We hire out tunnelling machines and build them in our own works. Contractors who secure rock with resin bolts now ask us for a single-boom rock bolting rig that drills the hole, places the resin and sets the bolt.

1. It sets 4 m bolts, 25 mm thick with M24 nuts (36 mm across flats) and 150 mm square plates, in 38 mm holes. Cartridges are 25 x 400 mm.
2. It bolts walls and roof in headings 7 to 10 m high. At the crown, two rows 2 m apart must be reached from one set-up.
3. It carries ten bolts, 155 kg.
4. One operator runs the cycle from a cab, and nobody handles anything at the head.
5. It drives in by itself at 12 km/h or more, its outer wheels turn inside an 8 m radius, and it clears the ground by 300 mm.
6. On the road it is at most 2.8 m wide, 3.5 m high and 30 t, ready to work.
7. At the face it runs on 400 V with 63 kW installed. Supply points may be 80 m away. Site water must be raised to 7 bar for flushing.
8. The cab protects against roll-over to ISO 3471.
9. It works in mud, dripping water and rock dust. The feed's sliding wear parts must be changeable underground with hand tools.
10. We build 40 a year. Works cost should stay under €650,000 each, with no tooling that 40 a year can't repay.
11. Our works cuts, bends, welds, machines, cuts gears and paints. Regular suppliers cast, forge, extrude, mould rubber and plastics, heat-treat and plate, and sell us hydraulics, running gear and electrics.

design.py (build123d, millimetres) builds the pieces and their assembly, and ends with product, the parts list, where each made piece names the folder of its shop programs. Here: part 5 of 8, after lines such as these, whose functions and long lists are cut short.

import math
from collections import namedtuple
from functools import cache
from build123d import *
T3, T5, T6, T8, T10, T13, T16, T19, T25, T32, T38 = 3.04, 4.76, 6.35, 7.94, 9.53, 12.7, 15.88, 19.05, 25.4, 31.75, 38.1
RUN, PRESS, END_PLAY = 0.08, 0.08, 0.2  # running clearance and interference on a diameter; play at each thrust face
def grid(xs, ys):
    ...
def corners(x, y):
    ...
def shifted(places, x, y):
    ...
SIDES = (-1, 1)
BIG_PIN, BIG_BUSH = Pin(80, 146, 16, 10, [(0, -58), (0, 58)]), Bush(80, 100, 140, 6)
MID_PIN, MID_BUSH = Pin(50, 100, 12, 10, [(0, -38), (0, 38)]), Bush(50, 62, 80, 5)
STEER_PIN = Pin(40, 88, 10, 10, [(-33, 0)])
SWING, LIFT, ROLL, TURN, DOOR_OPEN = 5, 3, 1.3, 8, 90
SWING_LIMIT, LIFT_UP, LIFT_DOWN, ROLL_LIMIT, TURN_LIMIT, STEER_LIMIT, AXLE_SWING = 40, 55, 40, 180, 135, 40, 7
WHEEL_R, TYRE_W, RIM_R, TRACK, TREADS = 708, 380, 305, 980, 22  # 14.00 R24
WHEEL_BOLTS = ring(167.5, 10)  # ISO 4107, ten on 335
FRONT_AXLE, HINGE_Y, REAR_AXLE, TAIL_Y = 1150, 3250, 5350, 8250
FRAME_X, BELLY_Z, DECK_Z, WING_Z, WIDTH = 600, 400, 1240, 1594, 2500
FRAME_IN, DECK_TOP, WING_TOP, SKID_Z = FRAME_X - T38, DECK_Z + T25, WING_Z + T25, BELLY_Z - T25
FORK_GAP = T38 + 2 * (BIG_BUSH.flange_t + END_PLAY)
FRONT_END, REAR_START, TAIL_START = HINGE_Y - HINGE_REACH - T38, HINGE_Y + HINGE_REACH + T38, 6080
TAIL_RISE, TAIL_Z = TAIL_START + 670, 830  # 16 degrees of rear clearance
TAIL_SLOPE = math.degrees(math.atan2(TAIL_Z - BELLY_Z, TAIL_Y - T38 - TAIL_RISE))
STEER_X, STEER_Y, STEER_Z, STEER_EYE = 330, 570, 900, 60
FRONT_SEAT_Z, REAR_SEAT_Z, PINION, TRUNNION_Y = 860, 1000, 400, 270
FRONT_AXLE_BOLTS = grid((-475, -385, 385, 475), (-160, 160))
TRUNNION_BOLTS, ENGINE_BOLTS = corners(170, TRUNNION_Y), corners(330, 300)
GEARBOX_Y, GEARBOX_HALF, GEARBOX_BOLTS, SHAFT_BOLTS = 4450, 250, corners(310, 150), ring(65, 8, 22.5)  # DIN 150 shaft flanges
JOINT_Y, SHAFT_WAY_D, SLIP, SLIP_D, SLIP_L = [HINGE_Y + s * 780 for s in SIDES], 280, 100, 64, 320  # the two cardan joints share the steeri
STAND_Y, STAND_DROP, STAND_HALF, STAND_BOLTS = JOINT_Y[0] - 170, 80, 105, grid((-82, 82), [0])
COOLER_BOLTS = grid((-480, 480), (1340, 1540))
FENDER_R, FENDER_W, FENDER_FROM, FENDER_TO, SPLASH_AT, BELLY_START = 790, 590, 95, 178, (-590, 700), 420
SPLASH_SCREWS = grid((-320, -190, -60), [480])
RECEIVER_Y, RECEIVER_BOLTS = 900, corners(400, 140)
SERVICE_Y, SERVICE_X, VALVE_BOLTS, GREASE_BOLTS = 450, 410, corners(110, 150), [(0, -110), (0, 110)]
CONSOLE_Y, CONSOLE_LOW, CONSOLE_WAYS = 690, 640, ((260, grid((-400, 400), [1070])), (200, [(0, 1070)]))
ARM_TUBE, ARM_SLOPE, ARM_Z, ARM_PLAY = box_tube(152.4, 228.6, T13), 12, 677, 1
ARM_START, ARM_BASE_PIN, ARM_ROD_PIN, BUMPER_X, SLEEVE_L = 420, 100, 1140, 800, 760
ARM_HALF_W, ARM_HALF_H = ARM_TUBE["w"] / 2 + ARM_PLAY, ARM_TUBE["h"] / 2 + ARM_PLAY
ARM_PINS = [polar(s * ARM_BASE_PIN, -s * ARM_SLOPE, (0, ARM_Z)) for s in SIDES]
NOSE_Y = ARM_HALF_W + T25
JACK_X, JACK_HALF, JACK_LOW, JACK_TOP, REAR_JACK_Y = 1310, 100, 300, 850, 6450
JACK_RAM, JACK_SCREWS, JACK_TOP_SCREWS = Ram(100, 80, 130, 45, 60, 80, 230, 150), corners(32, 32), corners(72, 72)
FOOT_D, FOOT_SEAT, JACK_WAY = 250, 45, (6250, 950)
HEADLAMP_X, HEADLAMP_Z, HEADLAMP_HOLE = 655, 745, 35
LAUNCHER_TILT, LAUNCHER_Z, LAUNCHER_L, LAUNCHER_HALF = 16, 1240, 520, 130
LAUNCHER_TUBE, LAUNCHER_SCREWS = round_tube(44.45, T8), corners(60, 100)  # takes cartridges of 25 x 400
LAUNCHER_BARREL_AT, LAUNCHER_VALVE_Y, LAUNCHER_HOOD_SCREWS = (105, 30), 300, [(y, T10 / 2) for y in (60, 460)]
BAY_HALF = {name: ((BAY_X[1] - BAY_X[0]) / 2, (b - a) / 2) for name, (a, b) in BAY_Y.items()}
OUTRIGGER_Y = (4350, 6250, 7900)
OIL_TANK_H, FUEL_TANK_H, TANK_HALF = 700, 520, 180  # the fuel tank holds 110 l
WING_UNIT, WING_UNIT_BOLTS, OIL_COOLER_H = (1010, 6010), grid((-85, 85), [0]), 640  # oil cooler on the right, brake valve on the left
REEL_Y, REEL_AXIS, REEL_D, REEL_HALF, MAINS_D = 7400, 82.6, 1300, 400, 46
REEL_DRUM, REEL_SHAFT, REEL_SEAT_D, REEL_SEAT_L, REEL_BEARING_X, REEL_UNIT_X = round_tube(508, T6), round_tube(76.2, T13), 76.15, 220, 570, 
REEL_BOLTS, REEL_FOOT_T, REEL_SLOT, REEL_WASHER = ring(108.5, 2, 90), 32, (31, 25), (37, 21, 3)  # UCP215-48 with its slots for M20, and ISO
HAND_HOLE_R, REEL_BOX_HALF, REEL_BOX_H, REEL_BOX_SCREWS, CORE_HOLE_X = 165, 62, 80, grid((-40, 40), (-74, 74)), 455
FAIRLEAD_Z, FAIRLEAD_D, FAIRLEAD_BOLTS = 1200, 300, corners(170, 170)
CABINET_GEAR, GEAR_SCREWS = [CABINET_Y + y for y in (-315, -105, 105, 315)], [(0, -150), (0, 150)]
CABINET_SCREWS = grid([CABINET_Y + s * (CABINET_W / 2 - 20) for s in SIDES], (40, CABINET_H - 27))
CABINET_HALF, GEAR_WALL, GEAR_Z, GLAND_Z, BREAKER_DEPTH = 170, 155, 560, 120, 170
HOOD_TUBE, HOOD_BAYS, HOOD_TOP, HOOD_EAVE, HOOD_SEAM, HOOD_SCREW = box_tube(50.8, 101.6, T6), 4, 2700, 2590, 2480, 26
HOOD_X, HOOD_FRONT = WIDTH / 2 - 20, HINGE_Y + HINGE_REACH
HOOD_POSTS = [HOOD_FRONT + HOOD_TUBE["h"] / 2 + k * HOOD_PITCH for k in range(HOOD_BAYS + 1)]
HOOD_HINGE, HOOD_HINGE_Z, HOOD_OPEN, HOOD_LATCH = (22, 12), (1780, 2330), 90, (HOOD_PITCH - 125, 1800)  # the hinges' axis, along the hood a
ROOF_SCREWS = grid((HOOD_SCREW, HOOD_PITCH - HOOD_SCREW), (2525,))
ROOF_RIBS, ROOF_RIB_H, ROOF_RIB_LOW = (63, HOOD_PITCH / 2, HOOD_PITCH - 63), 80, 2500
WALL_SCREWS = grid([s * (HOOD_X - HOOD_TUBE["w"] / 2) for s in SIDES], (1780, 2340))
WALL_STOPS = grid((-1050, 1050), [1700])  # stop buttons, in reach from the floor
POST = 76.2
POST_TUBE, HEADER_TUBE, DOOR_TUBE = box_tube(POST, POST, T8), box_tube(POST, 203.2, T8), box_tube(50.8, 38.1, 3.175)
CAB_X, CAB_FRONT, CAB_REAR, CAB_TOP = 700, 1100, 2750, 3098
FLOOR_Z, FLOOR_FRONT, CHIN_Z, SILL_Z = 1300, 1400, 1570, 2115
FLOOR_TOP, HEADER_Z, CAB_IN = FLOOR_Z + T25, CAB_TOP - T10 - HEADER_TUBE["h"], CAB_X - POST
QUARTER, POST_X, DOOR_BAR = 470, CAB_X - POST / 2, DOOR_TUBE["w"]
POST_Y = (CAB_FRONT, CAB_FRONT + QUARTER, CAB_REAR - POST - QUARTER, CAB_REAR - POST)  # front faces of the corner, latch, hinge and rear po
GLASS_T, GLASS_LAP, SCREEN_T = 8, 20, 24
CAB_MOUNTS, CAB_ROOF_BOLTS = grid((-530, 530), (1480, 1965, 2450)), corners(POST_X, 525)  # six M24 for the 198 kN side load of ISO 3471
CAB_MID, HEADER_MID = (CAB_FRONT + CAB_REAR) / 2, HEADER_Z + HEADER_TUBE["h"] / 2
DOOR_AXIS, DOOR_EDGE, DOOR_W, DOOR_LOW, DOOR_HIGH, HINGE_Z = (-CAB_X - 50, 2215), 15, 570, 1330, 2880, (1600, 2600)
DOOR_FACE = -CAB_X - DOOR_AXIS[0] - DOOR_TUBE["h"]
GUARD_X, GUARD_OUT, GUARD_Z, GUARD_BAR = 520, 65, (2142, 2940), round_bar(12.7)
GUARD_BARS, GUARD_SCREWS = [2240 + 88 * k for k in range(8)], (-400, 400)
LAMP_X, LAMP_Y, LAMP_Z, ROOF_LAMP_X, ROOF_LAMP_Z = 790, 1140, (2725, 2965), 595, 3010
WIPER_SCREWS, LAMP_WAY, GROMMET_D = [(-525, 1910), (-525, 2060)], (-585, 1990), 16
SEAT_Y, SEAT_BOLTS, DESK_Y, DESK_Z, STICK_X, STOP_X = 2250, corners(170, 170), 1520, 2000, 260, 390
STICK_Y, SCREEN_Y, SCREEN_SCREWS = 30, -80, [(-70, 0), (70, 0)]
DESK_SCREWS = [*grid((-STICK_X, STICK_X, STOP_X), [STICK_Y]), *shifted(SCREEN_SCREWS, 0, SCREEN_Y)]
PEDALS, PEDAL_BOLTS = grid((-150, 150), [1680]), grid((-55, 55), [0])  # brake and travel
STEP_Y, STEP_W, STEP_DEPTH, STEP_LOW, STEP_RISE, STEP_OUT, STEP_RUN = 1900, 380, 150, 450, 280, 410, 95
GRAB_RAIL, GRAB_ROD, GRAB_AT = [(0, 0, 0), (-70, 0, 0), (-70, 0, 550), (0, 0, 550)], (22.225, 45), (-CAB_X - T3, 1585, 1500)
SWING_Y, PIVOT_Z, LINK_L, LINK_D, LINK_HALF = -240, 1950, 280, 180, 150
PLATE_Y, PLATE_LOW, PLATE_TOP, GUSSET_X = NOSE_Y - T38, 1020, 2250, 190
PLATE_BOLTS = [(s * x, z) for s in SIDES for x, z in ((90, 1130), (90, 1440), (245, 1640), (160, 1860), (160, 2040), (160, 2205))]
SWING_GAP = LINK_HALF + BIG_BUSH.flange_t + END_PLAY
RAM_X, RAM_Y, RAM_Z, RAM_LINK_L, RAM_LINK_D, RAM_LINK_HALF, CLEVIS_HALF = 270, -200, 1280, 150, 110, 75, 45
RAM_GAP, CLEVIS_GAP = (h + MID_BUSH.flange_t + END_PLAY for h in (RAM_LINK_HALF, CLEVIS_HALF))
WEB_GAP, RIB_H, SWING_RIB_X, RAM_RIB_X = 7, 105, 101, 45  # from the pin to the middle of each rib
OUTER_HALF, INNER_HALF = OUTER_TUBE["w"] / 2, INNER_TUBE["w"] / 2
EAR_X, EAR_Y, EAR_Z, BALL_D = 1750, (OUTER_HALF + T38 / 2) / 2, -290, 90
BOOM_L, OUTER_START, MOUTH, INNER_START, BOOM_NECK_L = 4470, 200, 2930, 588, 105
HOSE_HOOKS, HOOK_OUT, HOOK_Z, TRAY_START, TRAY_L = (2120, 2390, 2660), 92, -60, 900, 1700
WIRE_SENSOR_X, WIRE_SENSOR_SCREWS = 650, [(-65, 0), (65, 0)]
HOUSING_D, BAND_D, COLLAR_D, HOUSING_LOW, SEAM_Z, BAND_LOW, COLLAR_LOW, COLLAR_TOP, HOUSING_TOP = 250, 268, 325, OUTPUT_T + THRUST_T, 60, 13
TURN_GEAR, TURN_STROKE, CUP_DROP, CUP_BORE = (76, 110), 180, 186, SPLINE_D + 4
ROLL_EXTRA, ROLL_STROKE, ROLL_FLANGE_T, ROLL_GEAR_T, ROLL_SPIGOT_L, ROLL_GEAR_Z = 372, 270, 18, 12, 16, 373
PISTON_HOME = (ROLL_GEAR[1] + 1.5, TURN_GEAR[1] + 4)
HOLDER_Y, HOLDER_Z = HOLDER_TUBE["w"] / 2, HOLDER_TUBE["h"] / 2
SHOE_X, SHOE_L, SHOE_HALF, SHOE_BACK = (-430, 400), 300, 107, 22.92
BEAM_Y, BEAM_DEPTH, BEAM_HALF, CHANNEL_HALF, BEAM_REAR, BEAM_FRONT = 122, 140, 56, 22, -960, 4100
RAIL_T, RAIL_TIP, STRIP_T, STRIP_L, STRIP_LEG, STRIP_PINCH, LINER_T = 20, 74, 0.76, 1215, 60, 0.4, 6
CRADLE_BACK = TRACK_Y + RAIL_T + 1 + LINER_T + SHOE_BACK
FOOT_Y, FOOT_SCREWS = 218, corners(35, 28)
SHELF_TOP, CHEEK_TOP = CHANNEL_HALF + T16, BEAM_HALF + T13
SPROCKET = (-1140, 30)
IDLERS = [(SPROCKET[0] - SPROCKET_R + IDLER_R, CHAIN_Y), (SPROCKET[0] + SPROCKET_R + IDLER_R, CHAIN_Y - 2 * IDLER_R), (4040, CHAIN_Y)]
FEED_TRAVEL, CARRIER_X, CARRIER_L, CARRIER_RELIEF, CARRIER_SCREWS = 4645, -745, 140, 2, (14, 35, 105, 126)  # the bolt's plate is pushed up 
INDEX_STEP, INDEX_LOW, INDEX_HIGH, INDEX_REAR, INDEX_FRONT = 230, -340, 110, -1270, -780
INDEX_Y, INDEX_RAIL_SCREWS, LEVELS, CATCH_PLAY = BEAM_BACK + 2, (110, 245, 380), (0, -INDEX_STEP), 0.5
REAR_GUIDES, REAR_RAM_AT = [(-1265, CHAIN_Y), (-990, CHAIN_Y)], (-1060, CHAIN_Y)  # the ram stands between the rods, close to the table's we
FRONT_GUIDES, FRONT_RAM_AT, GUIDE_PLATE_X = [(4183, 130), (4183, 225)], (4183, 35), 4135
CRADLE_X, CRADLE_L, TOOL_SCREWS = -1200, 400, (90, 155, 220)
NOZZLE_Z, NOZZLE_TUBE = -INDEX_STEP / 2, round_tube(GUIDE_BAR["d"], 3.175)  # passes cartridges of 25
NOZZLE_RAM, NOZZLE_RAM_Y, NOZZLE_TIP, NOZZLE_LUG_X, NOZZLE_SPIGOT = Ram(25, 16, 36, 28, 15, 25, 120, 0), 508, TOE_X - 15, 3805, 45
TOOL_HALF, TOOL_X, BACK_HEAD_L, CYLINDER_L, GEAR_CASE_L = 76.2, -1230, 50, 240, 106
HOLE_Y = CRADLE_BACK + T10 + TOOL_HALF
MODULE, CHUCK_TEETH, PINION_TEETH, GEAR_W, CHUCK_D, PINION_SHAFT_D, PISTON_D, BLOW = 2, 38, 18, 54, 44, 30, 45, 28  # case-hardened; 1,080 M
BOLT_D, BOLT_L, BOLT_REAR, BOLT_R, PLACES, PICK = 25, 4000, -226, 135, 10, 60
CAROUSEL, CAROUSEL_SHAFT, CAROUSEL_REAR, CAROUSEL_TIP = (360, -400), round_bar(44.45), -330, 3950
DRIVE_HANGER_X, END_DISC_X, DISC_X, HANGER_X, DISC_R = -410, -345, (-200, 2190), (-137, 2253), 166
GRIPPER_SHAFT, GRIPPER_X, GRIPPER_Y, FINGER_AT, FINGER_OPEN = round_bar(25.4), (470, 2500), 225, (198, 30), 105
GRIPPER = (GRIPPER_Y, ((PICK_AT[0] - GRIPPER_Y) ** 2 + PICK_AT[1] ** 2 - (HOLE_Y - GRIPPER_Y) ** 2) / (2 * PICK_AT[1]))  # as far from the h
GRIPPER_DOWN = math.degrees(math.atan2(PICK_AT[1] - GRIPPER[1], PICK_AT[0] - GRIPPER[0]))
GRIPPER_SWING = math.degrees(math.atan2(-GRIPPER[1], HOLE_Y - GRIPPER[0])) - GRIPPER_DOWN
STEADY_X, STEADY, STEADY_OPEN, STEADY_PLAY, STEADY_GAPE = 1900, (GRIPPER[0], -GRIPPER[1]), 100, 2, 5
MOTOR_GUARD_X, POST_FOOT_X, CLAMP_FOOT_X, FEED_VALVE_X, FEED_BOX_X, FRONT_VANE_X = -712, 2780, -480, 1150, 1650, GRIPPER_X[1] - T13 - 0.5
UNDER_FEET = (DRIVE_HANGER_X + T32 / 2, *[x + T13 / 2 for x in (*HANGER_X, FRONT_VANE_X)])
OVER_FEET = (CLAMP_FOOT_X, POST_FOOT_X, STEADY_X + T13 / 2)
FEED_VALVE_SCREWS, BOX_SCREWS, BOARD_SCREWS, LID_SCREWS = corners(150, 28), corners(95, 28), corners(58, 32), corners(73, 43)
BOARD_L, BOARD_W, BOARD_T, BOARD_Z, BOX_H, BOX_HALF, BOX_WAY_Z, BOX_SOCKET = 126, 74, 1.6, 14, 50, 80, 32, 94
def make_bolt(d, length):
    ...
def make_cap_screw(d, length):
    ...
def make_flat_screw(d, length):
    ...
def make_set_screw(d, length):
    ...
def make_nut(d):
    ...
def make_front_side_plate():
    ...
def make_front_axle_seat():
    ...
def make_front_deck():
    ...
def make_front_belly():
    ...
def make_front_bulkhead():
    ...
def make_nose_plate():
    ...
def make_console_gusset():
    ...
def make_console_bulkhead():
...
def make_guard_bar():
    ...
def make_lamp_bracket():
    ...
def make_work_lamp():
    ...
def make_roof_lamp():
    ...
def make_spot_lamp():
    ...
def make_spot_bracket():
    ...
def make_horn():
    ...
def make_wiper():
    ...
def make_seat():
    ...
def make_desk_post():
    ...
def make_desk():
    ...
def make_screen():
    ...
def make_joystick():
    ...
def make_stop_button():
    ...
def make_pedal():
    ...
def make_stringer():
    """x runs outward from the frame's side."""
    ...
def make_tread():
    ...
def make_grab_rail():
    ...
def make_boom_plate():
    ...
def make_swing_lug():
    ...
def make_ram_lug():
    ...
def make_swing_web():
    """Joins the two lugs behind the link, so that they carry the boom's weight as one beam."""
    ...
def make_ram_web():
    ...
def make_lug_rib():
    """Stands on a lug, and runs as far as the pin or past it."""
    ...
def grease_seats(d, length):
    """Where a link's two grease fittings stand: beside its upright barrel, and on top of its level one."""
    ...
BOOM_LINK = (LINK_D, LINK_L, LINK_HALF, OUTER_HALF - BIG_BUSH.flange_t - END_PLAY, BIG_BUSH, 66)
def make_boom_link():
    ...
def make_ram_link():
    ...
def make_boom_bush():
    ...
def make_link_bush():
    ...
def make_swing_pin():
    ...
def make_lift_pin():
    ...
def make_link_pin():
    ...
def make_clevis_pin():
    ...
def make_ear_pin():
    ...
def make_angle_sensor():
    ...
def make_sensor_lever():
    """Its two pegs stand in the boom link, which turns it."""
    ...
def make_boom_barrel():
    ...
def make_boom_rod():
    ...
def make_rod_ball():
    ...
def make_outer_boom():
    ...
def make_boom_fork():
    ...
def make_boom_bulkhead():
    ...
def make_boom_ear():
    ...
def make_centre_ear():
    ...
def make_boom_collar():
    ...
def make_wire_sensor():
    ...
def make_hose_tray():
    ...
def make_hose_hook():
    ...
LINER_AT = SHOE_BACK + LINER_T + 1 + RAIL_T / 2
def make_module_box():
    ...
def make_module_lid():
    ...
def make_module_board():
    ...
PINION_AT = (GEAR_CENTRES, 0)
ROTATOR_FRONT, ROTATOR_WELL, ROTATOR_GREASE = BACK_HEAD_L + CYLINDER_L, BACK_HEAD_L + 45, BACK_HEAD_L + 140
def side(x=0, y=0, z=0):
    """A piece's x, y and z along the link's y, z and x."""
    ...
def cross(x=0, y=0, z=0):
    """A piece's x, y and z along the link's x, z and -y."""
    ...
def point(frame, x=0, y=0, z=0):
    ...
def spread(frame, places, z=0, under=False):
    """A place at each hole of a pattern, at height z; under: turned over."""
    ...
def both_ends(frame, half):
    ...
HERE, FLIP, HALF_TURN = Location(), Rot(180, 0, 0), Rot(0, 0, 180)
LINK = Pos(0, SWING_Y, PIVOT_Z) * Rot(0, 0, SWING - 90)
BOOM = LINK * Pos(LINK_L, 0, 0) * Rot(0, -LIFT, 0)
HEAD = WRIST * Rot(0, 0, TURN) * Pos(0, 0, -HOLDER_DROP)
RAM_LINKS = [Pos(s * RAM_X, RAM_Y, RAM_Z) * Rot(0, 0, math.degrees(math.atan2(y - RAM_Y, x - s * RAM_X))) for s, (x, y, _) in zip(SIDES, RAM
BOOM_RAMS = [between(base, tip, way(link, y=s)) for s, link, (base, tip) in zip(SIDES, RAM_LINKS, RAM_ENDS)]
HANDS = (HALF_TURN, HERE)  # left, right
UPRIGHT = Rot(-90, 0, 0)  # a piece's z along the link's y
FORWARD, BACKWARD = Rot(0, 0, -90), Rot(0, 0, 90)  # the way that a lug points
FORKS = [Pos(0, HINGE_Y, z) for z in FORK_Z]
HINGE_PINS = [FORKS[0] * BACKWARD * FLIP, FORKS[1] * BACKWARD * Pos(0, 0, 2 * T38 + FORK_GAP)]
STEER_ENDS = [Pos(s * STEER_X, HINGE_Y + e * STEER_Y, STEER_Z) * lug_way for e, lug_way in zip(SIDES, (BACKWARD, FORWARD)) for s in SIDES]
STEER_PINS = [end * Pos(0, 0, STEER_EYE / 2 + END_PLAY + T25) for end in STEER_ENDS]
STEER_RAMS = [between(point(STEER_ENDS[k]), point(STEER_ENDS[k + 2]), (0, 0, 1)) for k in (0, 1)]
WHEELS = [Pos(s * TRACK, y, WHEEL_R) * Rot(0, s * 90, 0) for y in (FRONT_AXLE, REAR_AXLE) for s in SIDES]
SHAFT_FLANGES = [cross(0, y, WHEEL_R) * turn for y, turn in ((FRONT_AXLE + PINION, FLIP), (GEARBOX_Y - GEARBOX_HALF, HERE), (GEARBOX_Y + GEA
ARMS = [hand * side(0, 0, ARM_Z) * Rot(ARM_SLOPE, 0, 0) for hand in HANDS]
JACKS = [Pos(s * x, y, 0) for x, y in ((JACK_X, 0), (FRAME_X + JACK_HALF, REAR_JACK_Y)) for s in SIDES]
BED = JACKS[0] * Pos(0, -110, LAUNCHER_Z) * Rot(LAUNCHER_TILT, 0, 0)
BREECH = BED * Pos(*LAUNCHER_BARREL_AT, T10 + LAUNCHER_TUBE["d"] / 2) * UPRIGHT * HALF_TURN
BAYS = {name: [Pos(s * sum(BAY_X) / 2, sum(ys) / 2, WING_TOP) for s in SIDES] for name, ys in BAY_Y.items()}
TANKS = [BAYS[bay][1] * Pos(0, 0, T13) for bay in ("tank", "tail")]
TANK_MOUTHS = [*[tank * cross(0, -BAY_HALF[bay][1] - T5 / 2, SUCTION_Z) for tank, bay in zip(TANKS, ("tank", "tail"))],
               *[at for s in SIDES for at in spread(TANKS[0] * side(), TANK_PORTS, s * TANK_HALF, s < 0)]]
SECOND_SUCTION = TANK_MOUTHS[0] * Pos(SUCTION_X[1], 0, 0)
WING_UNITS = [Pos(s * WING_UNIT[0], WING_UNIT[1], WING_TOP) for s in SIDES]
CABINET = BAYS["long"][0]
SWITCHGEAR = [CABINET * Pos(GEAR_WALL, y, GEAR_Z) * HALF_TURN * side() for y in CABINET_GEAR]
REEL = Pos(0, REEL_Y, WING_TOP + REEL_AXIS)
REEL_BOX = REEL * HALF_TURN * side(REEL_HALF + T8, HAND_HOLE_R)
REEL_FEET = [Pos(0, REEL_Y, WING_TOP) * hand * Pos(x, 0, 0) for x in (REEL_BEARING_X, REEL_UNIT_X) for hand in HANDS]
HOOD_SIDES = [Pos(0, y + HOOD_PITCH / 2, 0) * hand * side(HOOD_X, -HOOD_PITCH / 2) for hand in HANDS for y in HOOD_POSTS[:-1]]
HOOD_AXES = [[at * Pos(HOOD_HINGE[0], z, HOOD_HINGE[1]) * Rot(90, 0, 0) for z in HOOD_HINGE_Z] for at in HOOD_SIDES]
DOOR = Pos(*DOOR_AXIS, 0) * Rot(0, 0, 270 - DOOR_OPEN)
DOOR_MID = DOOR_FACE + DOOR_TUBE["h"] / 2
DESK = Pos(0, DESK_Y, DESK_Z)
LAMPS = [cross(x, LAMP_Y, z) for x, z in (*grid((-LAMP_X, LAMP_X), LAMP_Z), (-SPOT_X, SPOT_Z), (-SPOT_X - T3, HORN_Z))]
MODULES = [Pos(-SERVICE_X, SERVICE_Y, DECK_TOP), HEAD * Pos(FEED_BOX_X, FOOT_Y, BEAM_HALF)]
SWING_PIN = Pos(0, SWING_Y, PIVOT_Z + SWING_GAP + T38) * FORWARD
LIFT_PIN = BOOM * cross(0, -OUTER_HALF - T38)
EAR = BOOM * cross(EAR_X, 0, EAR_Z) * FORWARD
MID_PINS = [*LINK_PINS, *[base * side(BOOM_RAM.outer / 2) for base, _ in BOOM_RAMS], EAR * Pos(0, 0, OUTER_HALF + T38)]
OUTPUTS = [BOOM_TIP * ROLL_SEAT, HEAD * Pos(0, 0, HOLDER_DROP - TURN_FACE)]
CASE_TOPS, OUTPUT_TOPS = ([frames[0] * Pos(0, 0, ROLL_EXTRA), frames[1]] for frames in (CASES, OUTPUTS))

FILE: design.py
SWEEPS, STROKES = (2 * ROLL_LIMIT, 2 * TURN_LIMIT), (ROLL_STROKE, TURN_STROKE)  # each piston runs its whole stroke for this angle
SHAFT_FEET = [OUTPUTS[0], OUTPUTS[1] * Pos(0, 0, -CUP_DROP)]
PISTON_LOW = [home + travel * (0.5 + angle / sweep) for home, travel, angle, sweep in zip(PISTON_HOME, STROKES, (ROLL, TURN + 90), SWEEPS)]
TURN_HOME = 90 + TURN  # the feed lies along the boom at this angle from the pose

SHOES = [HEAD * side(x, HOLDER_Y + T16) for x in SHOE_X]
CRADLES = [HEAD * side(CRADLE_X, CRADLE_BACK, z) * HALF_TURN for z in LEVELS]
CARRIER = HEAD * side(CARRIER_X, CRADLE_BACK) * HALF_TURN
FEET = [*[HEAD * Pos(x, FOOT_Y, -BEAM_HALF) * FLIP for x in UNDER_FEET], *[HEAD * Pos(x, FOOT_Y, BEAM_HALF) for x in OVER_FEET]]
DRIVE = HEAD * Pos(*SPROCKET, SHELF_TOP)
IDLER_PINS = [*[HEAD * Pos(*at, -SHELF_TOP) * FLIP for at in IDLERS[:2]], HEAD * Pos(*IDLERS[2], CHEEK_TOP)]
GUIDES = [HEAD * Pos(*at, 0) for at in (*REAR_GUIDES, *FRONT_GUIDES)]
ROD_ENDS = [at for guide in GUIDES for at in both_ends(guide * Pos(0, 0, (INDEX_LOW + INDEX_HIGH) / 2), (INDEX_HIGH - INDEX_LOW) / 2 + T16)]
GLANDS = [HEAD * Pos(*REAR_RAM_AT, -CHEEK_TOP), HEAD * Pos(*FRONT_RAM_AT, CHEEK_TOP) * FLIP]
ROD_TIPS = [HEAD * Pos(*REAR_RAM_AT, INDEX_HIGH), HEAD * Pos(*FRONT_RAM_AT, INDEX_LOW) * FLIP]
DRILL, ROTATOR = (HEAD * side(TOOL_X, HOLE_Y, z) for z in LEVELS)
PINION_TURN = Rot(0, 0, 180 / PINION_TEETH)
MOTORS = [DRILL * Pos(*PINION_AT, 0), ROTATOR * Pos(0, 0, BACK_HEAD_L), HEAD * side(DRIVE_HANGER_X, *CAROUSEL)]
VANE, FRONT_VANE = (HEAD * side(x, *GRIPPER) for x in (HANGER_X[0], FRONT_VANE_X))
GRIPPERS = [HEAD * side(x, *GRIPPER) * Rot(0, 0, GRIPPER_DOWN) for x in GRIPPER_X]
STEADY_SEAT = HEAD * side(STEADY_X + T13, *STEADY) * FLIP
STEADY_ARM = STEADY_SEAT * Pos(0, 0, T13 + 0.5) * Rot(0, 0, GRIPPER_DOWN + GRIPPER_SWING)
KNUCKLES = [arm * Pos(*FINGER_AT, 0) for arm in (*GRIPPERS, STEADY_ARM)]
DISCS = [HEAD * side(x, *CAROUSEL) * Rot(0, 0, PICK) for x in DISC_X]
STATION = HEAD * side(GUIDE_PLATE_X + T25, HOLE_Y, -INDEX_STEP)
NOZZLE_ENDS = [HEAD * side(x, NOZZLE_RAM_Y, NOZZLE_Z) * FLIP for x in (GUIDE_PLATE_X, NOZZLE_LUG_X + T10)]
FITTINGS = [*[pin * Pos(0, 0, -2 * T38 - FORK_GAP) * FLIP for pin in HINGE_PINS], *[LINK * seat.location for seat in grease_seats(LINK_D, LINK_L)],
            *[link * seat.location for link in RAM_LINKS for seat in grease_seats(RAM_LINK_D, RAM_LINK_L)],
            *[pin * Pos(0, 0, -2 * half) * FLIP for pin, half in zip(IDLER_PINS, (SHELF_TOP, SHELF_TOP, CHEEK_TOP))], ROTATOR * side(TOOL_HALF, 0, ROTATOR_GREASE)]


def tips(frame, y):
    """The frames at both rail tips, y from the back of a section."""
    return [frame * Pos(y, 0, 0) * hand * Pos(0, RAIL_TIP, 0) for hand in (HERE, HALF_TURN)]


def retainers(frame, length):
    return [tip * Pos(0, SHOE_HALF - RAIL_TIP, length / 2) * UPRIGHT for tip in tips(frame, LINER_AT)]


def in_groove(groove):
    """A place in this groove of each flange and each cap."""
    _, at, width = groove
    return [place for foot, top in zip(OUTPUTS, OUTPUT_TOPS) for place in (foot * Pos(0, 0, HOUSING_LOW + at + 0.1), top * Pos(0, 0, HOUSING_TOP - at - width + 0.1))]


# ================================================================ Screws
# Hexagon bolts are of class 10.9 and socket screws of 12.9. Those without a lock nut go in with medium-strength threadlocker.
HEX, CAP, FLAT, GRUB = "ISO4017", "ISO4762", "ISO10642", "ISO4026"
SCREW_USES = {
    (HEX, 8, 20): "Lamp bolt, Cabin bolt, Desk bolt, Cabinet screw, Sensor screw, Reel box screw, Rim bolt, Clip screw, Boss screw", (HEX, 8, 30): "Pad bolt, Gland screw", (HEX, 12, 35): "Shaft bolt, Shoe bolt, Tip bolt",
    (HEX, 16, 30): "Unit bolt, Rod bolt", (HEX, 20, 45): "Wheel bolt", (HEX, 24, 90): "Axle bolt, Plate bolt, Mount bolt", (HEX, 24, 140): "Holder bolt, Anchor bolt", (HEX, 24, 190): "Arm rod bolt", (HEX, 24, 240): "Arm base bolt",
    (CAP, 3, 8): "Board screw", (CAP, 4, 12): "Lid screw, Encoder screw, Launcher screw", (CAP, 4, 35): "Cover screw, Bridge screw", (CAP, 5, 60): "Finger screw",
    (CAP, 6, 16): "Splash screw, Gear screw, Bracket screw, Idler keeper, Panel bolt", (CAP, 8, 60): "Percussion screw", (CAP, 8, 120): "Actuator screw",
    (CAP, 10, 20): "Box screw, Launcher bolt, Valve screw, Stop screw",
    (CAP, 10, 30): "Big keeper, Steering keeper, Pin keeper, End stop screw, Scraper bolt, Beam screw, Foot bolt, Drive screw, Nozzle screw",
    (CAP, 12, 30): "Jack top bolt, Seat bolt, Housing screw, Motor screw", (CAP, 12, 45): "Flange screw, Roll screw, Nozzle bolt, Head screw", (CAP, 12, 60): "Neck screw, Tension screw",
    (CAP, 16, 55): "Bearing bolt, Jack screw, Telescope screw, Tool screw, Shaft screw, End cap screw", (CAP, 20, 55): "Engine bolt, Foot screw, Reel bolt",
    (FLAT, 8, 30): "Retainer", (FLAT, 8, 35): "Dog screw", (FLAT, 10, 25): "Pad screw", (FLAT, 10, 55): "Index screw", (FLAT, 10, 80): "Track screw",
    (GRUB, 4, 4): "Vane screw", (GRUB, 10, 12): "Collar screw",
}
SCREWS = {use: size for size, uses in SCREW_USES.items() for use in uses.split(", ")}
# A screw with several uses is one piece, and is named by its size.
SCREW_NAMES = {(kind, d, length): f"{'Hex bolt' if kind == HEX else 'Cap screw'} M{d}x{length}" if ", " in uses else uses for (kind, d, length), uses in SCREW_USES.items()}
FITTED = []  # the use of each screw in the assembly


def screws(use, places):
    kind, d, length = SCREWS[use]
    screw = {HEX: make_bolt, CAP: make_cap_screw, FLAT: make_flat_screw, GRUB: make_set_screw}[kind](d, length)
    FITTED.extend([use] * len(places))
    return [place * screw for place in places]


def copy_name(name, n):
    """The n-th copy of a piece, or the n-th screw of a use."""
    if name not in SCREWS:
        return f"{name}-{n}"
    same_size = [use for use in FITTED if SCREWS[use] == SCREWS[name]]
    return f"{SCREW_NAMES[SCREWS[name]]}-{[k for k, use in enumerate(same_size, 1) if use == name][n - 1]}"


def pattern(frames, places, z=0, under=False):
    return [place for frame in frames for place in spread(frame, places, z, under)]


if __name__ == "__main__":
    assembly = Compound(children=[
        # Front frame
        Pos(0, 0, DECK_Z) * make_front_deck(),  # Front deck-1
        *[side(x, FRONT_AXLE) * make_front_side_plate() for x in (-FRAME_X, FRAME_IN)],  # Front side plate
        Pos(0, FRONT_AXLE, FRONT_SEAT_Z) * make_front_axle_seat(),  # Front axle seat-1
        Pos(0, FRONT_AXLE + BELLY_START, SKID_Z) * make_front_belly(),  # Front belly-1
        cross(0, FRONT_END + T38) * make_front_bulkhead(),  # Front bulkhead-1

        cross(0, NOSE_Y + T38) * make_nose_plate(),  # Nose plate-1
        *[side(x, NOSE_Y + T38, DECK_TOP) * make_console_gusset() for x in (-GUSSET_X - T38, GUSSET_X)],  # Console gusset
        cross(0, CONSOLE_Y + T38) * make_console_bulkhead(),  # Console bulkhead-1
        *[fork * Pos(0, 0, z) * BACKWARD * make_hinge_lug() for fork in FORKS for z in (0, T38 + FORK_GAP)],  # Hinge lug
        *[end * Pos(0, 0, z) * make_steering_lug() for end in STEER_ENDS for z in (-STEER_EYE / 2 - END_PLAY - T25, STEER_EYE / 2 + END_PLAY)],  # Steering lug
        *[side(x, FRONT_AXLE, WHEEL_R) * make_fender() for x in (-FRAME_X - FENDER_W, FRAME_X)],  # Fender
        Pos(*SPLASH_AT, DECK_TOP) * make_splash_guard(),  # Splash guard-1
        *screws("Splash screw", spread(cross(*SPLASH_AT, DECK_TOP), SPLASH_SCREWS, T5 / 2)),  # Cap screw M6x16
        *[Pos(-FRAME_X, y, 0) * HALF_TURN * cross() * make_stringer() for y in (STEP_Y - T10, STEP_Y + STEP_W)],  # Stringer
        *[Pos(-FRAME_X - STEP_OUT + k * STEP_RUN, STEP_Y, STEP_LOW + k * STEP_RISE) * HALF_TURN * cross() * make_tread() for k in range(4)],  # Tread
        *[cross(0, y) * make_bumper_plate() for y in (NOSE_Y, -ARM_HALF_W)],  # Bumper plate
        *[arm * Pos(0, y, s) * Rot(90, 0, 0) * make_sleeve_strip() for arm in ARMS for y, s in ((ARM_HALF_H + T19, 30), (-ARM_HALF_H, 80))],  # Sleeve strip
        *[Pos(s * (HEADLAMP_X + HEADLAMP_HOLE), NOSE_Y, HEADLAMP_Z) * make_headlamp_hood() for s in SIDES],  # Headlamp hood
        *[cross(s * HEADLAMP_X, NOSE_Y, HEADLAMP_Z) * make_headlamp() for s in SIDES],  # Headlamp
        *screws("Lamp bolt", [cross(s * HEADLAMP_X, NOSE_Y + T6, HEADLAMP_Z) * FLIP for s in SIDES]),  # Hex bolt M8x20
        Pos(0, RECEIVER_Y, DECK_TOP) * make_air_receiver(),  # Air receiver-1
        Pos(SERVICE_X, SERVICE_Y, DECK_TOP) * make_boom_valve_bank(),  # Boom valve bank-1
        Pos(0, SERVICE_Y, DECK_TOP) * make_grease_pump(),  # Grease pump-1
        *screws("Unit bolt", spread(Pos(0, RECEIVER_Y, DECK_TOP), RECEIVER_BOLTS, T10)),  # Hex bolt M16x30
        *screws("Unit bolt", spread(Pos(0, SERVICE_Y, DECK_TOP), [*shifted(VALVE_BOLTS, SERVICE_X, 0), *GREASE_BOLTS], T13)),  # Hex bolt M16x30
        *[at * make_module_box() for at in MODULES],  # Module box
        *screws("Box screw", pattern(MODULES, BOX_SCREWS, 6)),  # Cap screw M10x20
        *[at * Pos(0, 0, BOARD_Z) * make_module_board() for at in MODULES],  # Module board
        *screws("Board screw", pattern(MODULES, BOARD_SCREWS, BOARD_Z + BOARD_T)),  # Board screw
        *[at * Pos(0, 0, BOX_H) * make_module_lid() for at in MODULES],  # Module lid
        *screws("Lid screw", pattern(MODULES, LID_SCREWS, BOX_H + 4)),  # Cap screw M4x12
        # Rear frame
        cross(0, REAR_START) * make_rear_bulkhead(),  # Rear bulkhead-1
        *[side(x, REAR_AXLE) * make_rear_side_plate() for x in (-FRAME_X, FRAME_IN)],  # Rear side plate
        *[side(x, TAIL_START) * make_tail_side_plate() for x in (-FRAME_X, FRAME_IN)],  # Tail side plate
        cross(0, TAIL_START + T38 / 2) * make_cross_plate(),  # Cross plate-1
        cross(0, TAIL_Y) * make_tail_plate(),  # Tail plate-1
        Pos(0, TAIL_RISE, BELLY_Z) * Rot(TAIL_SLOPE, 0, 0) * Pos(0, 0, -T25) * make_tail_guard(),  # Tail guard-1
        Pos(0, GEARBOX_Y, SKID_Z) * make_rear_belly(),  # Rear belly-1
        Pos(0, REAR_AXLE, REAR_SEAT_Z) * make_rear_axle_seat(),  # Rear axle seat-1
        *[at * make_front_wing() for at in (Pos(0, 0, WING_TOP) * Rot(0, 180, 0), Pos(0, 0, WING_Z))],  # Front wing
        *[at * make_rear_wing() for at in (Pos(0, 0, WING_TOP) * Rot(0, 180, 0), Pos(0, 0, WING_Z))],  # Rear wing
        *[Pos(0, y, WING_Z) * hand * cross(FRAME_X, T19 / 2) * make_outrigger() for hand in HANDS for y in OUTRIGGER_Y],  # Outrigger
        *[Pos(0, y, WING_TOP) * hand * Pos(HOOD_X - HOOD_TUBE["w"] / 2, 0, 0) * make_hood_post() for hand in HANDS for y in HOOD_POSTS],  # Hood post
        # Steering
        *[fork * Pos(0, 0, T38 + (FORK_GAP - T38) / 2) * FORWARD * make_hinge_tongue() for fork in FORKS],  # Hinge tongue
        *[at * make_hinge_bush() for fork in FORKS for at in both_ends(fork * Pos(0, 0, T38 + FORK_GAP / 2), T38 / 2)],  # Hinge bush
        *[at * make_hinge_pin() for at in HINGE_PINS],  # Hinge pin
        *screws("Big keeper", pattern([*HINGE_PINS, SWING_PIN, LIFT_PIN], BIG_PIN.screws, BIG_PIN.head_t)),  # Cap screw M10x30
        *[base * make_steering_barrel() for base, _ in STEER_RAMS],  # Steering barrel
        *[tip * make_steering_rod() for _, tip in STEER_RAMS],  # Steering rod
        *[at * make_steering_pin() for at in STEER_PINS],  # Steering pin
        *screws("Steering keeper", pattern(STEER_PINS, STEER_PIN.screws, STEER_PIN.head_t)),  # Cap screw M10x30
        # Axles and driveline
        Pos(0, FRONT_AXLE, WHEEL_R) * make_front_axle(),  # Front axle-1
        Pos(0, REAR_AXLE, WHEEL_R) * make_rear_axle(),  # Rear axle-1
        *[at * make_axle_pinion() for at in (Pos(0, FRONT_AXLE, WHEEL_R) * UPRIGHT, cross(0, REAR_AXLE, WHEEL_R))],  # Axle pinion
        *[Pos(0, REAR_AXLE + s * TRUNNION_Y, WHEEL_R) * make_trunnion_block() for s in SIDES],  # Trunnion block
        *screws("Axle bolt", spread(Pos(0, FRONT_AXLE, FRONT_SEAT_Z), FRONT_AXLE_BOLTS, -40, True) + spread(Pos(0, REAR_AXLE, REAR_SEAT_Z), TRUNNION_BOLTS, -40, True)),  # Hex bolt M24x90
        *[at * make_hub() for at in WHEELS],  # Hub
        *[at * make_rim() for at in WHEELS],  # Rim
        *[at * make_tyre() for at in WHEELS],  # Tyre
        *screws("Wheel bolt", pattern(WHEELS, WHEEL_BOLTS, 21)),  # Wheel bolt
        cross(0, STAND_Y + T38 / 2) * make_bearing_stand(),  # Bearing stand-1
        Pos(0, STAND_Y, WHEEL_R - STAND_DROP) * make_midship_bearing(),  # Midship bearing-1
        *screws("Bearing bolt", spread(Pos(0, STAND_Y, WHEEL_R - STAND_DROP), STAND_BOLTS, 25)),  # Cap screw M16x55
        cross(0, JOINT_Y[0], WHEEL_R) * make_front_shaft(),  # Front shaft-1
        *[cross(0, y, WHEEL_R) * make_cardan_cross() for y in JOINT_Y],  # Cardan cross
        Pos(0, JOINT_Y[0], WHEEL_R) * UPRIGHT * BACKWARD * make_slip_yoke(),  # Slip yoke-1
        cross(0, JOINT_Y[1], WHEEL_R) * BACKWARD * make_centre_shaft(),  # Centre shaft-1
        Pos(0, JOINT_Y[1], WHEEL_R) * UPRIGHT * make_output_yoke(),  # Output yoke-1
        Pos(0, GEARBOX_Y + GEARBOX_HALF, WHEEL_R) * UPRIGHT * make_rear_shaft(),  # Rear shaft-1
        *screws("Shaft bolt", pattern(SHAFT_FLANGES, SHAFT_BOLTS, 14)),  # Hex bolt M12x35
        Pos(0, GEARBOX_Y, BELLY_Z) * make_transmission(),  # Transmission-1
        cross(0, GEARBOX_Y, WHEEL_R) * make_transmission_output(),  # Transmission output-1
        Pos(0, REAR_AXLE, REAR_SEAT_Z + T38) * make_engine(),  # Engine-1
        *screws("Engine bolt", spread(Pos(0, GEARBOX_Y, BELLY_Z), GEARBOX_BOLTS, 30) + spread(Pos(0, REAR_AXLE, REAR_SEAT_Z + T38), ENGINE_BOLTS, 30)),  # Cap screw M20x55
        cross(0, TAIL_START - T38 / 2) * make_cooler(),  # Cooler-1
        *screws("Unit bolt", spread(cross(0, TAIL_START - T38 / 2), COOLER_BOLTS, T10)),  # Hex bolt M16x30
        # Jacks and launcher
        *[arm * Pos(0, 0, ARM_START) * make_jack_arm() for arm in ARMS],  # Jack arm
        *[arm * Pos(0, 0, ARM_BASE_PIN) * make_arm_barrel() for arm in ARMS],  # Arm barrel
        *[arm * Pos(0, 0, ARM_ROD_PIN) * make_arm_rod() for arm in ARMS],  # Arm rod
        *screws("Arm base bolt", spread(cross(0, -ARM_HALF_W - T25), ARM_PINS)),  # Arm base bolt
        *screws("Arm rod bolt", [Pos(point(arm, z=ARM_ROD_PIN)) * cross(0, -ARM_TUBE["w"] / 2) for arm in ARMS]),  # Arm rod bolt
        *[Pos(point(arm, z=ARM_ROD_PIN)) * cross(0, ARM_TUBE["w"] / 2) * FLIP * make_nut(24) for arm in ARMS],  # Nut
        *[jack * Pos(0, 0, JACK_LOW) * make_jack_post() for jack in JACKS],  # Jack post
        *[jack * Pos(0, 0, JACK_TOP) * make_jack_cap() for jack in JACKS],  # Jack cap
        *[jack * Pos(0, 0, JACK_LOW - T19) * make_jack_collar() for jack in JACKS],  # Jack collar
        *[jack * Pos(0, 0, JACK_TOP) * FLIP * make_jack_barrel() for jack in JACKS],  # Jack barrel
        *[jack * Pos(0, 0, FOOT_SEAT) * FLIP * make_jack_rod() for jack in JACKS],  # Jack rod
        *screws("Jack screw", pattern(JACKS, JACK_SCREWS, JACK_TOP + T25)),  # Cap screw M16x55
        *[jack * make_jack_foot() for jack in JACKS],  # Jack foot
        *screws("Foot screw", [jack * Pos(0, 0, 22) * FLIP for jack in JACKS]),  # Cap screw M20x55
        JACKS[0] * Pos(0, 0, JACK_TOP + T25) * make_launcher_base(),  # Launcher base-1
        JACKS[1] * Pos(0, 0, JACK_TOP + T25) * make_jack_hood(),  # Jack hood-1
        *screws("Jack top bolt", [at for jack, t in zip(JACKS, (T10, T5)) for at in spread(jack, JACK_TOP_SCREWS, JACK_TOP + T25 + t)]),  # Cap screw M12x30
        *[JACKS[0] * side(s * (LAUNCHER_HALF - 15) - T8 / 2) * make_launcher_cheek() for s in SIDES],  # Launcher cheek
        BED * make_launcher_bed(),  # Launcher bed-1
        BREECH * make_launcher_barrel(),  # Launcher barrel-1
        BREECH * Pos(0, 0, LAUNCHER_L) * make_breech_valve(),  # Breech valve-1
        BED * Pos(0, LAUNCHER_VALVE_Y, T10) * make_launcher_valves(),  # Launcher valves-1
        *screws("Launcher bolt", spread(BED * Pos(0, LAUNCHER_VALVE_Y, T10), LAUNCHER_SCREWS, T10)),  # Cap screw M10x20
        BED * make_launcher_hood(),  # Launcher hood-1
        BED * cross(0, 20 + T3) * make_launcher_front(),  # Launcher front-1
        *screws("Launcher screw", [at for s in SIDES for at in spread(BED * side(), LAUNCHER_HOOD_SCREWS, s * (LAUNCHER_HALF + T3), s < 0)]),  # Cap screw M4x12
        # Power pack, tanks, reel and hood
        CABINET * make_cabinet(),  # Cabinet-1
        BAYS["long"][1] * make_power_pack(),  # Power pack-1
        BAYS["short"][0] * make_transformer(),  # Transformer-1
        BAYS["short"][1] * make_water_booster(),  # Water booster-1
        BAYS["tank"][0] * make_compressor(),  # Compressor-1
        BAYS["tank"][1] * make_oil_tank_floor(),  # Oil tank floor-1
        BAYS["tail"][0] * make_battery_pack(),  # Battery pack-1
        BAYS["tail"][1] * make_fuel_tank_floor(),  # Fuel tank floor-1
        *screws("Unit bolt", [at for bay, pair in BAYS.items() for at in pattern(pair, corners(*BAY_HALF[bay]), T13)]),  # Hex bolt M16x30
        TANKS[0] * make_oil_tank_shell(),  # Oil tank shell-1
        *[TANKS[0] * side(x) * make_oil_tank_end() for x in (-TANK_HALF, TANK_HALF - T5)],  # Oil tank end
        TANKS[1] * make_fuel_tank_shell(),  # Fuel tank shell-1
        *[TANKS[1] * side(x) * make_fuel_tank_end() for x in (-TANK_HALF, TANK_HALF - T5)],  # Fuel tank end
        *[tank * Pos(0, 0, h + T5 / 2) * make_filler() for tank, h in zip(TANKS, (OIL_TANK_H, FUEL_TANK_H))],  # Filler
        *[at * make_tank_port() for at in (*TANK_MOUTHS[:4], SECOND_SUCTION)],  # Tank port
        *[at * make_drain_plug() for at in TANK_MOUTHS[4:]],  # Drain plug
        WING_UNITS[0] * make_brake_valve(),  # Brake valve-1
        WING_UNITS[1] * make_oil_cooler(),  # Oil cooler-1
        cross(0, TAIL_Y, FAIRLEAD_Z) * FLIP * make_fairlead(),  # Fairlead-1
        *screws("Unit bolt", pattern(WING_UNITS, WING_UNIT_BOLTS, T13) + spread(cross(0, TAIL_Y, FAIRLEAD_Z) * FLIP, FAIRLEAD_BOLTS, T13)),  # Hex bolt M16x30
        SWITCHGEAR[0] * make_rig_controller(),  # Rig controller-1
        SWITCHGEAR[1] * make_battery_charger(),  # Battery charger-1
        SWITCHGEAR[2] * make_soft_starter(),  # Soft starter-1
        SWITCHGEAR[3] * make_main_contactor(),  # Main contactor-1
        *screws("Gear screw", pattern(SWITCHGEAR, GEAR_SCREWS, 5)),  # Cap screw M6x16
        CABINET * side(-CABINET_HALF - 3) * make_cabinet_door(),  # Cabinet door-1
        *screws("Cabinet screw", spread(CABINET * side(), CABINET_SCREWS, -CABINET_HALF - 3, True)),  # Hex bolt M8x20
        REEL * side(-REEL_UNIT_X - 20) * HALF_TURN * make_reel_shaft(),  # Reel shaft-1
        *[REEL * hand * side(REEL_HALF) * make_reel_flange() for hand in HANDS],  # Reel flange
        REEL * side(-REEL_HALF) * HALF_TURN * make_reel_drum(),  # Reel drum-1
        REEL_BOX * make_reel_box(),  # Reel box-1
        *screws("Reel box screw", spread(REEL_BOX, REEL_BOX_SCREWS, 6)),  # Hex bolt M8x20
        REEL * side(10 - REEL_HALF) * make_mains_cable(),  # Mains cable-1
        *[foot * make_reel_bearing() for foot in REEL_FEET[:2]],  # Reel bearing
        *[foot * side(0, 0, REEL_AXIS) * make_reel_ring() for foot in REEL_FEET[:2]],  # Reel bearing ring
        REEL_FEET[2] * make_collector(),  # Collector-1
        REEL_FEET[2] * side(0, 0, REEL_AXIS) * make_reel_ring(),  # Collector rotor-1
        REEL_FEET[3] * make_reel_drive(),  # Reel drive-1
        REEL_FEET[3] * side(0, 0, REEL_AXIS) * make_reel_ring(),  # Reel drive hub-1
        *[at * make_reel_washer() for at in pattern(REEL_FEET, REEL_BOLTS, REEL_FOOT_T)],  # Reel washer
        *screws("Reel bolt", pattern(REEL_FEET, REEL_BOLTS, REEL_FOOT_T + REEL_WASHER[2])),  # Cap screw M20x55
        *[at * make_hood_door() for at in HOOD_SIDES],  # Hood door
        *[at * make_hood_hinge() for pair in HOOD_AXES for at in pair],  # Hood hinge
        *[at * make_hood_leaf() for pair in HOOD_AXES for at in pair],  # Hood leaf
        *[at * Pos(*HOOD_LATCH, T3) * make_hood_latch() for at in HOOD_SIDES],  # Hood latch
        *[Pos(0, y, 0) * make_hood_roof() for y in HOOD_POSTS[:-1]],  # Hood roof
        *[cross(0, y + at + T6 / 2) * make_roof_rib() for y in HOOD_POSTS[:-1] for at in ROOF_RIBS],  # Roof rib
        cross(0, HOOD_FRONT) * make_hood_wall(),  # Hood wall-1
        *screws("Panel bolt", pattern(HOOD_SIDES, ROOF_SCREWS, T3) + spread(cross(0, HOOD_FRONT), WALL_SCREWS, T3)),  # Cap screw M6x16
        # Cabin
        *[at * make_cabin_mount() for at in spread(HERE, CAB_MOUNTS, DECK_TOP)],  # Cabin mount
        Pos(0, 0, FLOOR_Z) * make_cabin_floor(),  # Cabin floor-1
        *screws("Mount bolt", spread(HERE, CAB_MOUNTS, FLOOR_TOP)),  # Hex bolt M24x90
        *[Pos(s * POST_X, y + POST / 2, FLOOR_TOP) * make_cabin_post() for s in SIDES for y in POST_Y[1:]],  # Cabin post
        *[Pos(s * POST_X, CAB_FRONT + POST / 2, CHIN_Z) * make_corner_post() for s in SIDES],  # Corner post
        side(-CAB_X, CAB_FRONT + POST / 2, HEADER_MID) * make_front_header(),  # Front header-1
        side(-CAB_X, CAB_REAR - POST / 2, HEADER_MID) * make_rear_header(),  # Rear header-1
        *[cross(s * POST_X, CAB_REAR - POST, HEADER_MID) * make_side_header() for s in SIDES],  # Side header
        side(-CAB_IN, CAB_FRONT + POST / 2, SILL_Z + POST / 2) * make_front_sill(),  # Front sill-1
        side(-CAB_IN, CAB_REAR - POST / 2, SILL_Z + POST / 2) * make_rear_sill(),  # Rear sill-1
        *[cross(s * POST_X, y, SILL_Z + POST / 2) * make_side_sill() for s in SIDES for y in POST_Y[1::2]],  # Side sill
        cross(POST_X, POST_Y[2], SILL_Z + POST / 2) * make_middle_sill(),  # Middle sill-1
        Pos(0, CAB_MID, CAB_TOP - T10) * make_cabin_roof(),  # Cabin roof-1
        *screws("Cabin bolt", spread(Pos(0, CAB_MID, CAB_TOP), CAB_ROOF_BOLTS) + spread(cross(0, CAB_FRONT), grid(GUARD_SCREWS, GUARD_Z), T8)),  # Hex bolt M8x20
        HERE * make_front_panel(),  # Front panel-1
        cross(LAMP_WAY[0], CAB_FRONT, LAMP_WAY[1]) * make_grommet(),  # Grommet-1
        *[side(x) * make_front_quarter() for x in (-CAB_X - T3, CAB_X)],  # Front quarter
        *[side(x) * make_rear_quarter() for x in (-CAB_X - T3, CAB_X)],  # Rear quarter
        side(CAB_X) * make_middle_panel(),  # Middle panel-1
        cross(0, CAB_REAR + T3) * make_rear_panel(),  # Rear panel-1
        Pos(GRAB_AT) * make_grab_rail(),  # Grab rail-1
        cross(0, CAB_FRONT) * make_windscreen(),  # Windscreen-1
        cross(0, CAB_REAR + GLASS_T) * make_rear_window(),  # Rear window-1
        *[side(x, POST_Y[k] + POST + bay_width(k) / 2) * make_side_window() for x in (-CAB_X - GLASS_T, CAB_X) for k in (0, 2)],  # Side window
        side(CAB_X, POST_Y[1] + POST + bay_width(1) / 2) * make_middle_window(),  # Middle window-1
        *[DOOR * Pos(DOOR_EDGE + x, DOOR_MID, DOOR_LOW) * make_door_stile() for x in (DOOR_BAR / 2, DOOR_W - DOOR_BAR / 2)],  # Door stile
        *[DOOR * Pos(DOOR_EDGE + DOOR_BAR, DOOR_MID, z + DOOR_BAR / 2) * Rot(0, 90, 0) * make_door_rail() for z in (DOOR_LOW, SILL_Z, DOOR_HIGH - DOOR_BAR)],  # Door rail
        DOOR * cross(DOOR_EDGE + DOOR_W / 2, DOOR_FACE) * make_upper_door_glass(),  # Upper door glass-1
        DOOR * cross(DOOR_EDGE + DOOR_W / 2, DOOR_FACE) * make_lower_door_glass(),  # Lower door glass-1
        DOOR * cross(DOOR_EDGE + DOOR_W - 18, DOOR_FACE, SILL_Z - 150) * make_door_handle(),  # Door handle-1
        DOOR * Pos(DOOR_EDGE + DOOR_W - 38, DOOR_FACE + DOOR_TUBE["h"], SILL_Z - 150) * UPRIGHT * make_door_latch(),  # Door latch-1
        Pos(27 - CAB_X, POST_Y[1] + POST, SILL_Z - 150) * UPRIGHT * make_door_striker(),  # Door striker-1
        *[DOOR * Pos(0, 0, z) * make_fixed_hinge() for z in HINGE_Z],  # Fixed hinge
        *[DOOR * Pos(0, 0, z) * make_moving_hinge() for z in HINGE_Z],  # Moving hinge
        *[cross(0, CAB_FRONT, z) * make_guard_rail() for z in GUARD_Z],  # Guard rail
        *[Pos(s * GUARD_X + T10 / 2, CAB_FRONT, 0) * HALF_TURN * side() * make_guard_rib() for s in SIDES],  # Guard rib
        *[side(-CAB_IN - 30, CAB_FRONT - GUARD_OUT, z) * make_guard_bar() for z in GUARD_BARS],  # Guard bar
        *[Pos(0, LAMP_Y + T6 / 2, 0) * hand * cross(0, T6 / 2) * make_lamp_bracket() for hand in HANDS],  # Lamp bracket
        *[at * Rot(0, 180, 0) * make_spot_bracket() for at in LAMPS[4:]],  # Spot bracket
        *[at * make_work_lamp() for at in LAMPS[:4]],  # Work lamp
        LAMPS[4] * make_spot_lamp(),  # Spot lamp-1
        LAMPS[5] * make_horn(),  # Horn-1
        *screws("Lamp bolt", [at * Pos(0, 0, -T6) * FLIP for at in LAMPS]),  # Hex bolt M8x20
        *[cross(s * ROOF_LAMP_X, CAB_FRONT, ROOF_LAMP_Z) * make_roof_lamp() for s in SIDES],  # Roof lamp

        cross(0, CAB_FRONT - T3) * make_wiper(),  # Wiper-1
        *screws("Lamp bolt", spread(cross(0, CAB_FRONT), WIPER_SCREWS, 0, True)),  # Hex bolt M8x20
        Pos(0, SEAT_Y, FLOOR_TOP) * make_seat(),  # Seat-1
        *screws("Seat bolt", spread(Pos(0, SEAT_Y, FLOOR_TOP), SEAT_BOLTS, T10) + pattern(spread(HERE, PEDALS, FLOOR_TOP), PEDAL_BOLTS, T10)),  # Cap screw M12x30
        *[at * make_pedal() for at in spread(HERE, PEDALS, FLOOR_TOP)],  # Pedal
        Pos(0, DESK_Y, FLOOR_TOP) * make_desk_post(),  # Desk post-1
        DESK * make_desk(),  # Desk-1
        DESK * Pos(0, SCREEN_Y, T6) * make_screen(),  # Screen-1
        *[DESK * Pos(s * STICK_X, STICK_Y, T6) * make_joystick() for s in SIDES],  # Joystick
        *[at * make_stop_button() for at in (DESK * Pos(STOP_X, STICK_Y, T6), *spread(cross(0, HOOD_FRONT), WALL_STOPS, T3))],  # Stop button
        *screws("Desk bolt", spread(DESK, DESK_SCREWS, 0, True) + spread(cross(0, HOOD_FRONT), WALL_STOPS, 0, True)),  # Hex bolt M8x20
        # Boom
        cross(0, NOSE_Y) * make_boom_plate(),  # Boom plate-1
        *screws("Plate bolt", spread(cross(0, PLATE_Y), PLATE_BOLTS)),  # Hex bolt M24x90
        *[Pos(0, SWING_Y, PIVOT_Z + z) * FORWARD * make_swing_lug() for z in (-SWING_GAP - T38, SWING_GAP)],  # Swing lug
        *[Pos(s * RAM_X, RAM_Y, RAM_Z + z) * FORWARD * make_ram_lug() for s in SIDES for z in (-RAM_GAP - T32, RAM_GAP)],  # Ram lug
        Pos(T38 / 2, PLATE_Y, PIVOT_Z) * HALF_TURN * side() * make_swing_web(),  # Swing web-1
        *[Pos(s * RAM_X + T38 / 2, PLATE_Y, RAM_Z) * HALF_TURN * side() * make_ram_web() for s in SIDES],  # Ram web
        *[Pos(0, PLATE_Y, PIVOT_Z) * Rot(0, turn, 0) * HALF_TURN * side(s * SWING_RIB_X - T38 / 2, 0, SWING_GAP + T38) * make_lug_rib() for turn in (180, 0) for s in SIDES],  # Lug rib
        *[Pos(s * RAM_X + e * RAM_RIB_X, PLATE_Y, RAM_Z) * FLIP * side(-T38 / 2, 0, RAM_GAP + T32) * make_lug_rib() for s in SIDES for e in SIDES],  # Lug rib
        LINK * make_boom_link(),  # Boom link-1
        *[at * make_boom_bush() for at in both_ends(LINK * BACKWARD, LINK_HALF) + both_ends(LINK * cross(LINK_L) * BACKWARD, BOOM_LINK[3])],  # Boom bush
        SWING_PIN * make_swing_pin(),  # Swing pin-1
        LIFT_PIN * make_lift_pin(),  # Lift pin-1
        *[pin * Pos(0, 0, BIG_PIN.head_t) * make_angle_sensor() for pin in (SWING_PIN, LIFT_PIN)],  # Angle sensor
        *[LINK * at * Pos(0, 0, T38 + BIG_PIN.head_t) * make_sensor_lever() for at in (Pos(0, 0, SWING_GAP), cross(LINK_L, -OUTER_HALF) * HALF_TURN)],  # Sensor lever
        *[link * make_ram_link() for link in RAM_LINKS],  # Ram link
        *[at * make_link_bush() for link in RAM_LINKS for at in both_ends(link * BACKWARD, RAM_LINK_HALF) + both_ends(link * cross(RAM_LINK_L) * Rot(0, 0, 110), CLEVIS_HALF)],  # Link bush
        *[at * make_link_pin() for at in MID_PINS[:2]],  # Link pin
        *[at * make_clevis_pin() for at in MID_PINS[2:4]],  # Clevis pin
        MID_PINS[4] * make_ear_pin(),  # Ear pin-1
        *screws("Pin keeper", pattern(MID_PINS, MID_PIN.screws, MID_PIN.head_t)),  # Cap screw M10x30
        *[base * make_boom_barrel() for base, _ in BOOM_RAMS],  # Boom barrel
        *[tip * make_boom_rod() for _, tip in BOOM_RAMS],  # Boom rod
        *[EAR * Pos(0, 0, -s * EAR_Y) * make_rod_ball() for s in SIDES],  # Rod ball
        BOOM * side(OUTER_START) * make_outer_boom(),  # Outer boom-1
        BOOM * side(OUTER_START - T25) * make_boom_bulkhead(),  # Boom bulkhead-1
        *[BOOM * Pos(0, y, 0) * HALF_TURN * cross() * make_boom_fork() for y in (-OUTER_HALF - T38, OUTER_HALF)],  # Boom fork
        *[EAR * Pos(0, 0, z) * make_boom_ear() for z in (OUTER_HALF, -OUTER_HALF - T38)],  # Boom ear
        EAR * Pos(0, 0, -T38 / 2) * make_centre_ear(),  # Centre ear-1
        BOOM * side(MOUTH - T25) * make_boom_collar(),  # Boom collar-1
        BOOM * side(TRAY_START, 0, OUTER_HALF) * make_hose_tray(),  # Hose tray-1
        *[BOOM * Pos(x, -OUTER_HALF - HOOK_OUT, HOOK_Z) * HALF_TURN * side() * make_hose_hook() for x in HOSE_HOOKS],  # Hose hook
        BOOM * Pos(WIRE_SENSOR_X, 0, OUTER_HALF) * make_wire_sensor(),  # Wire sensor-1
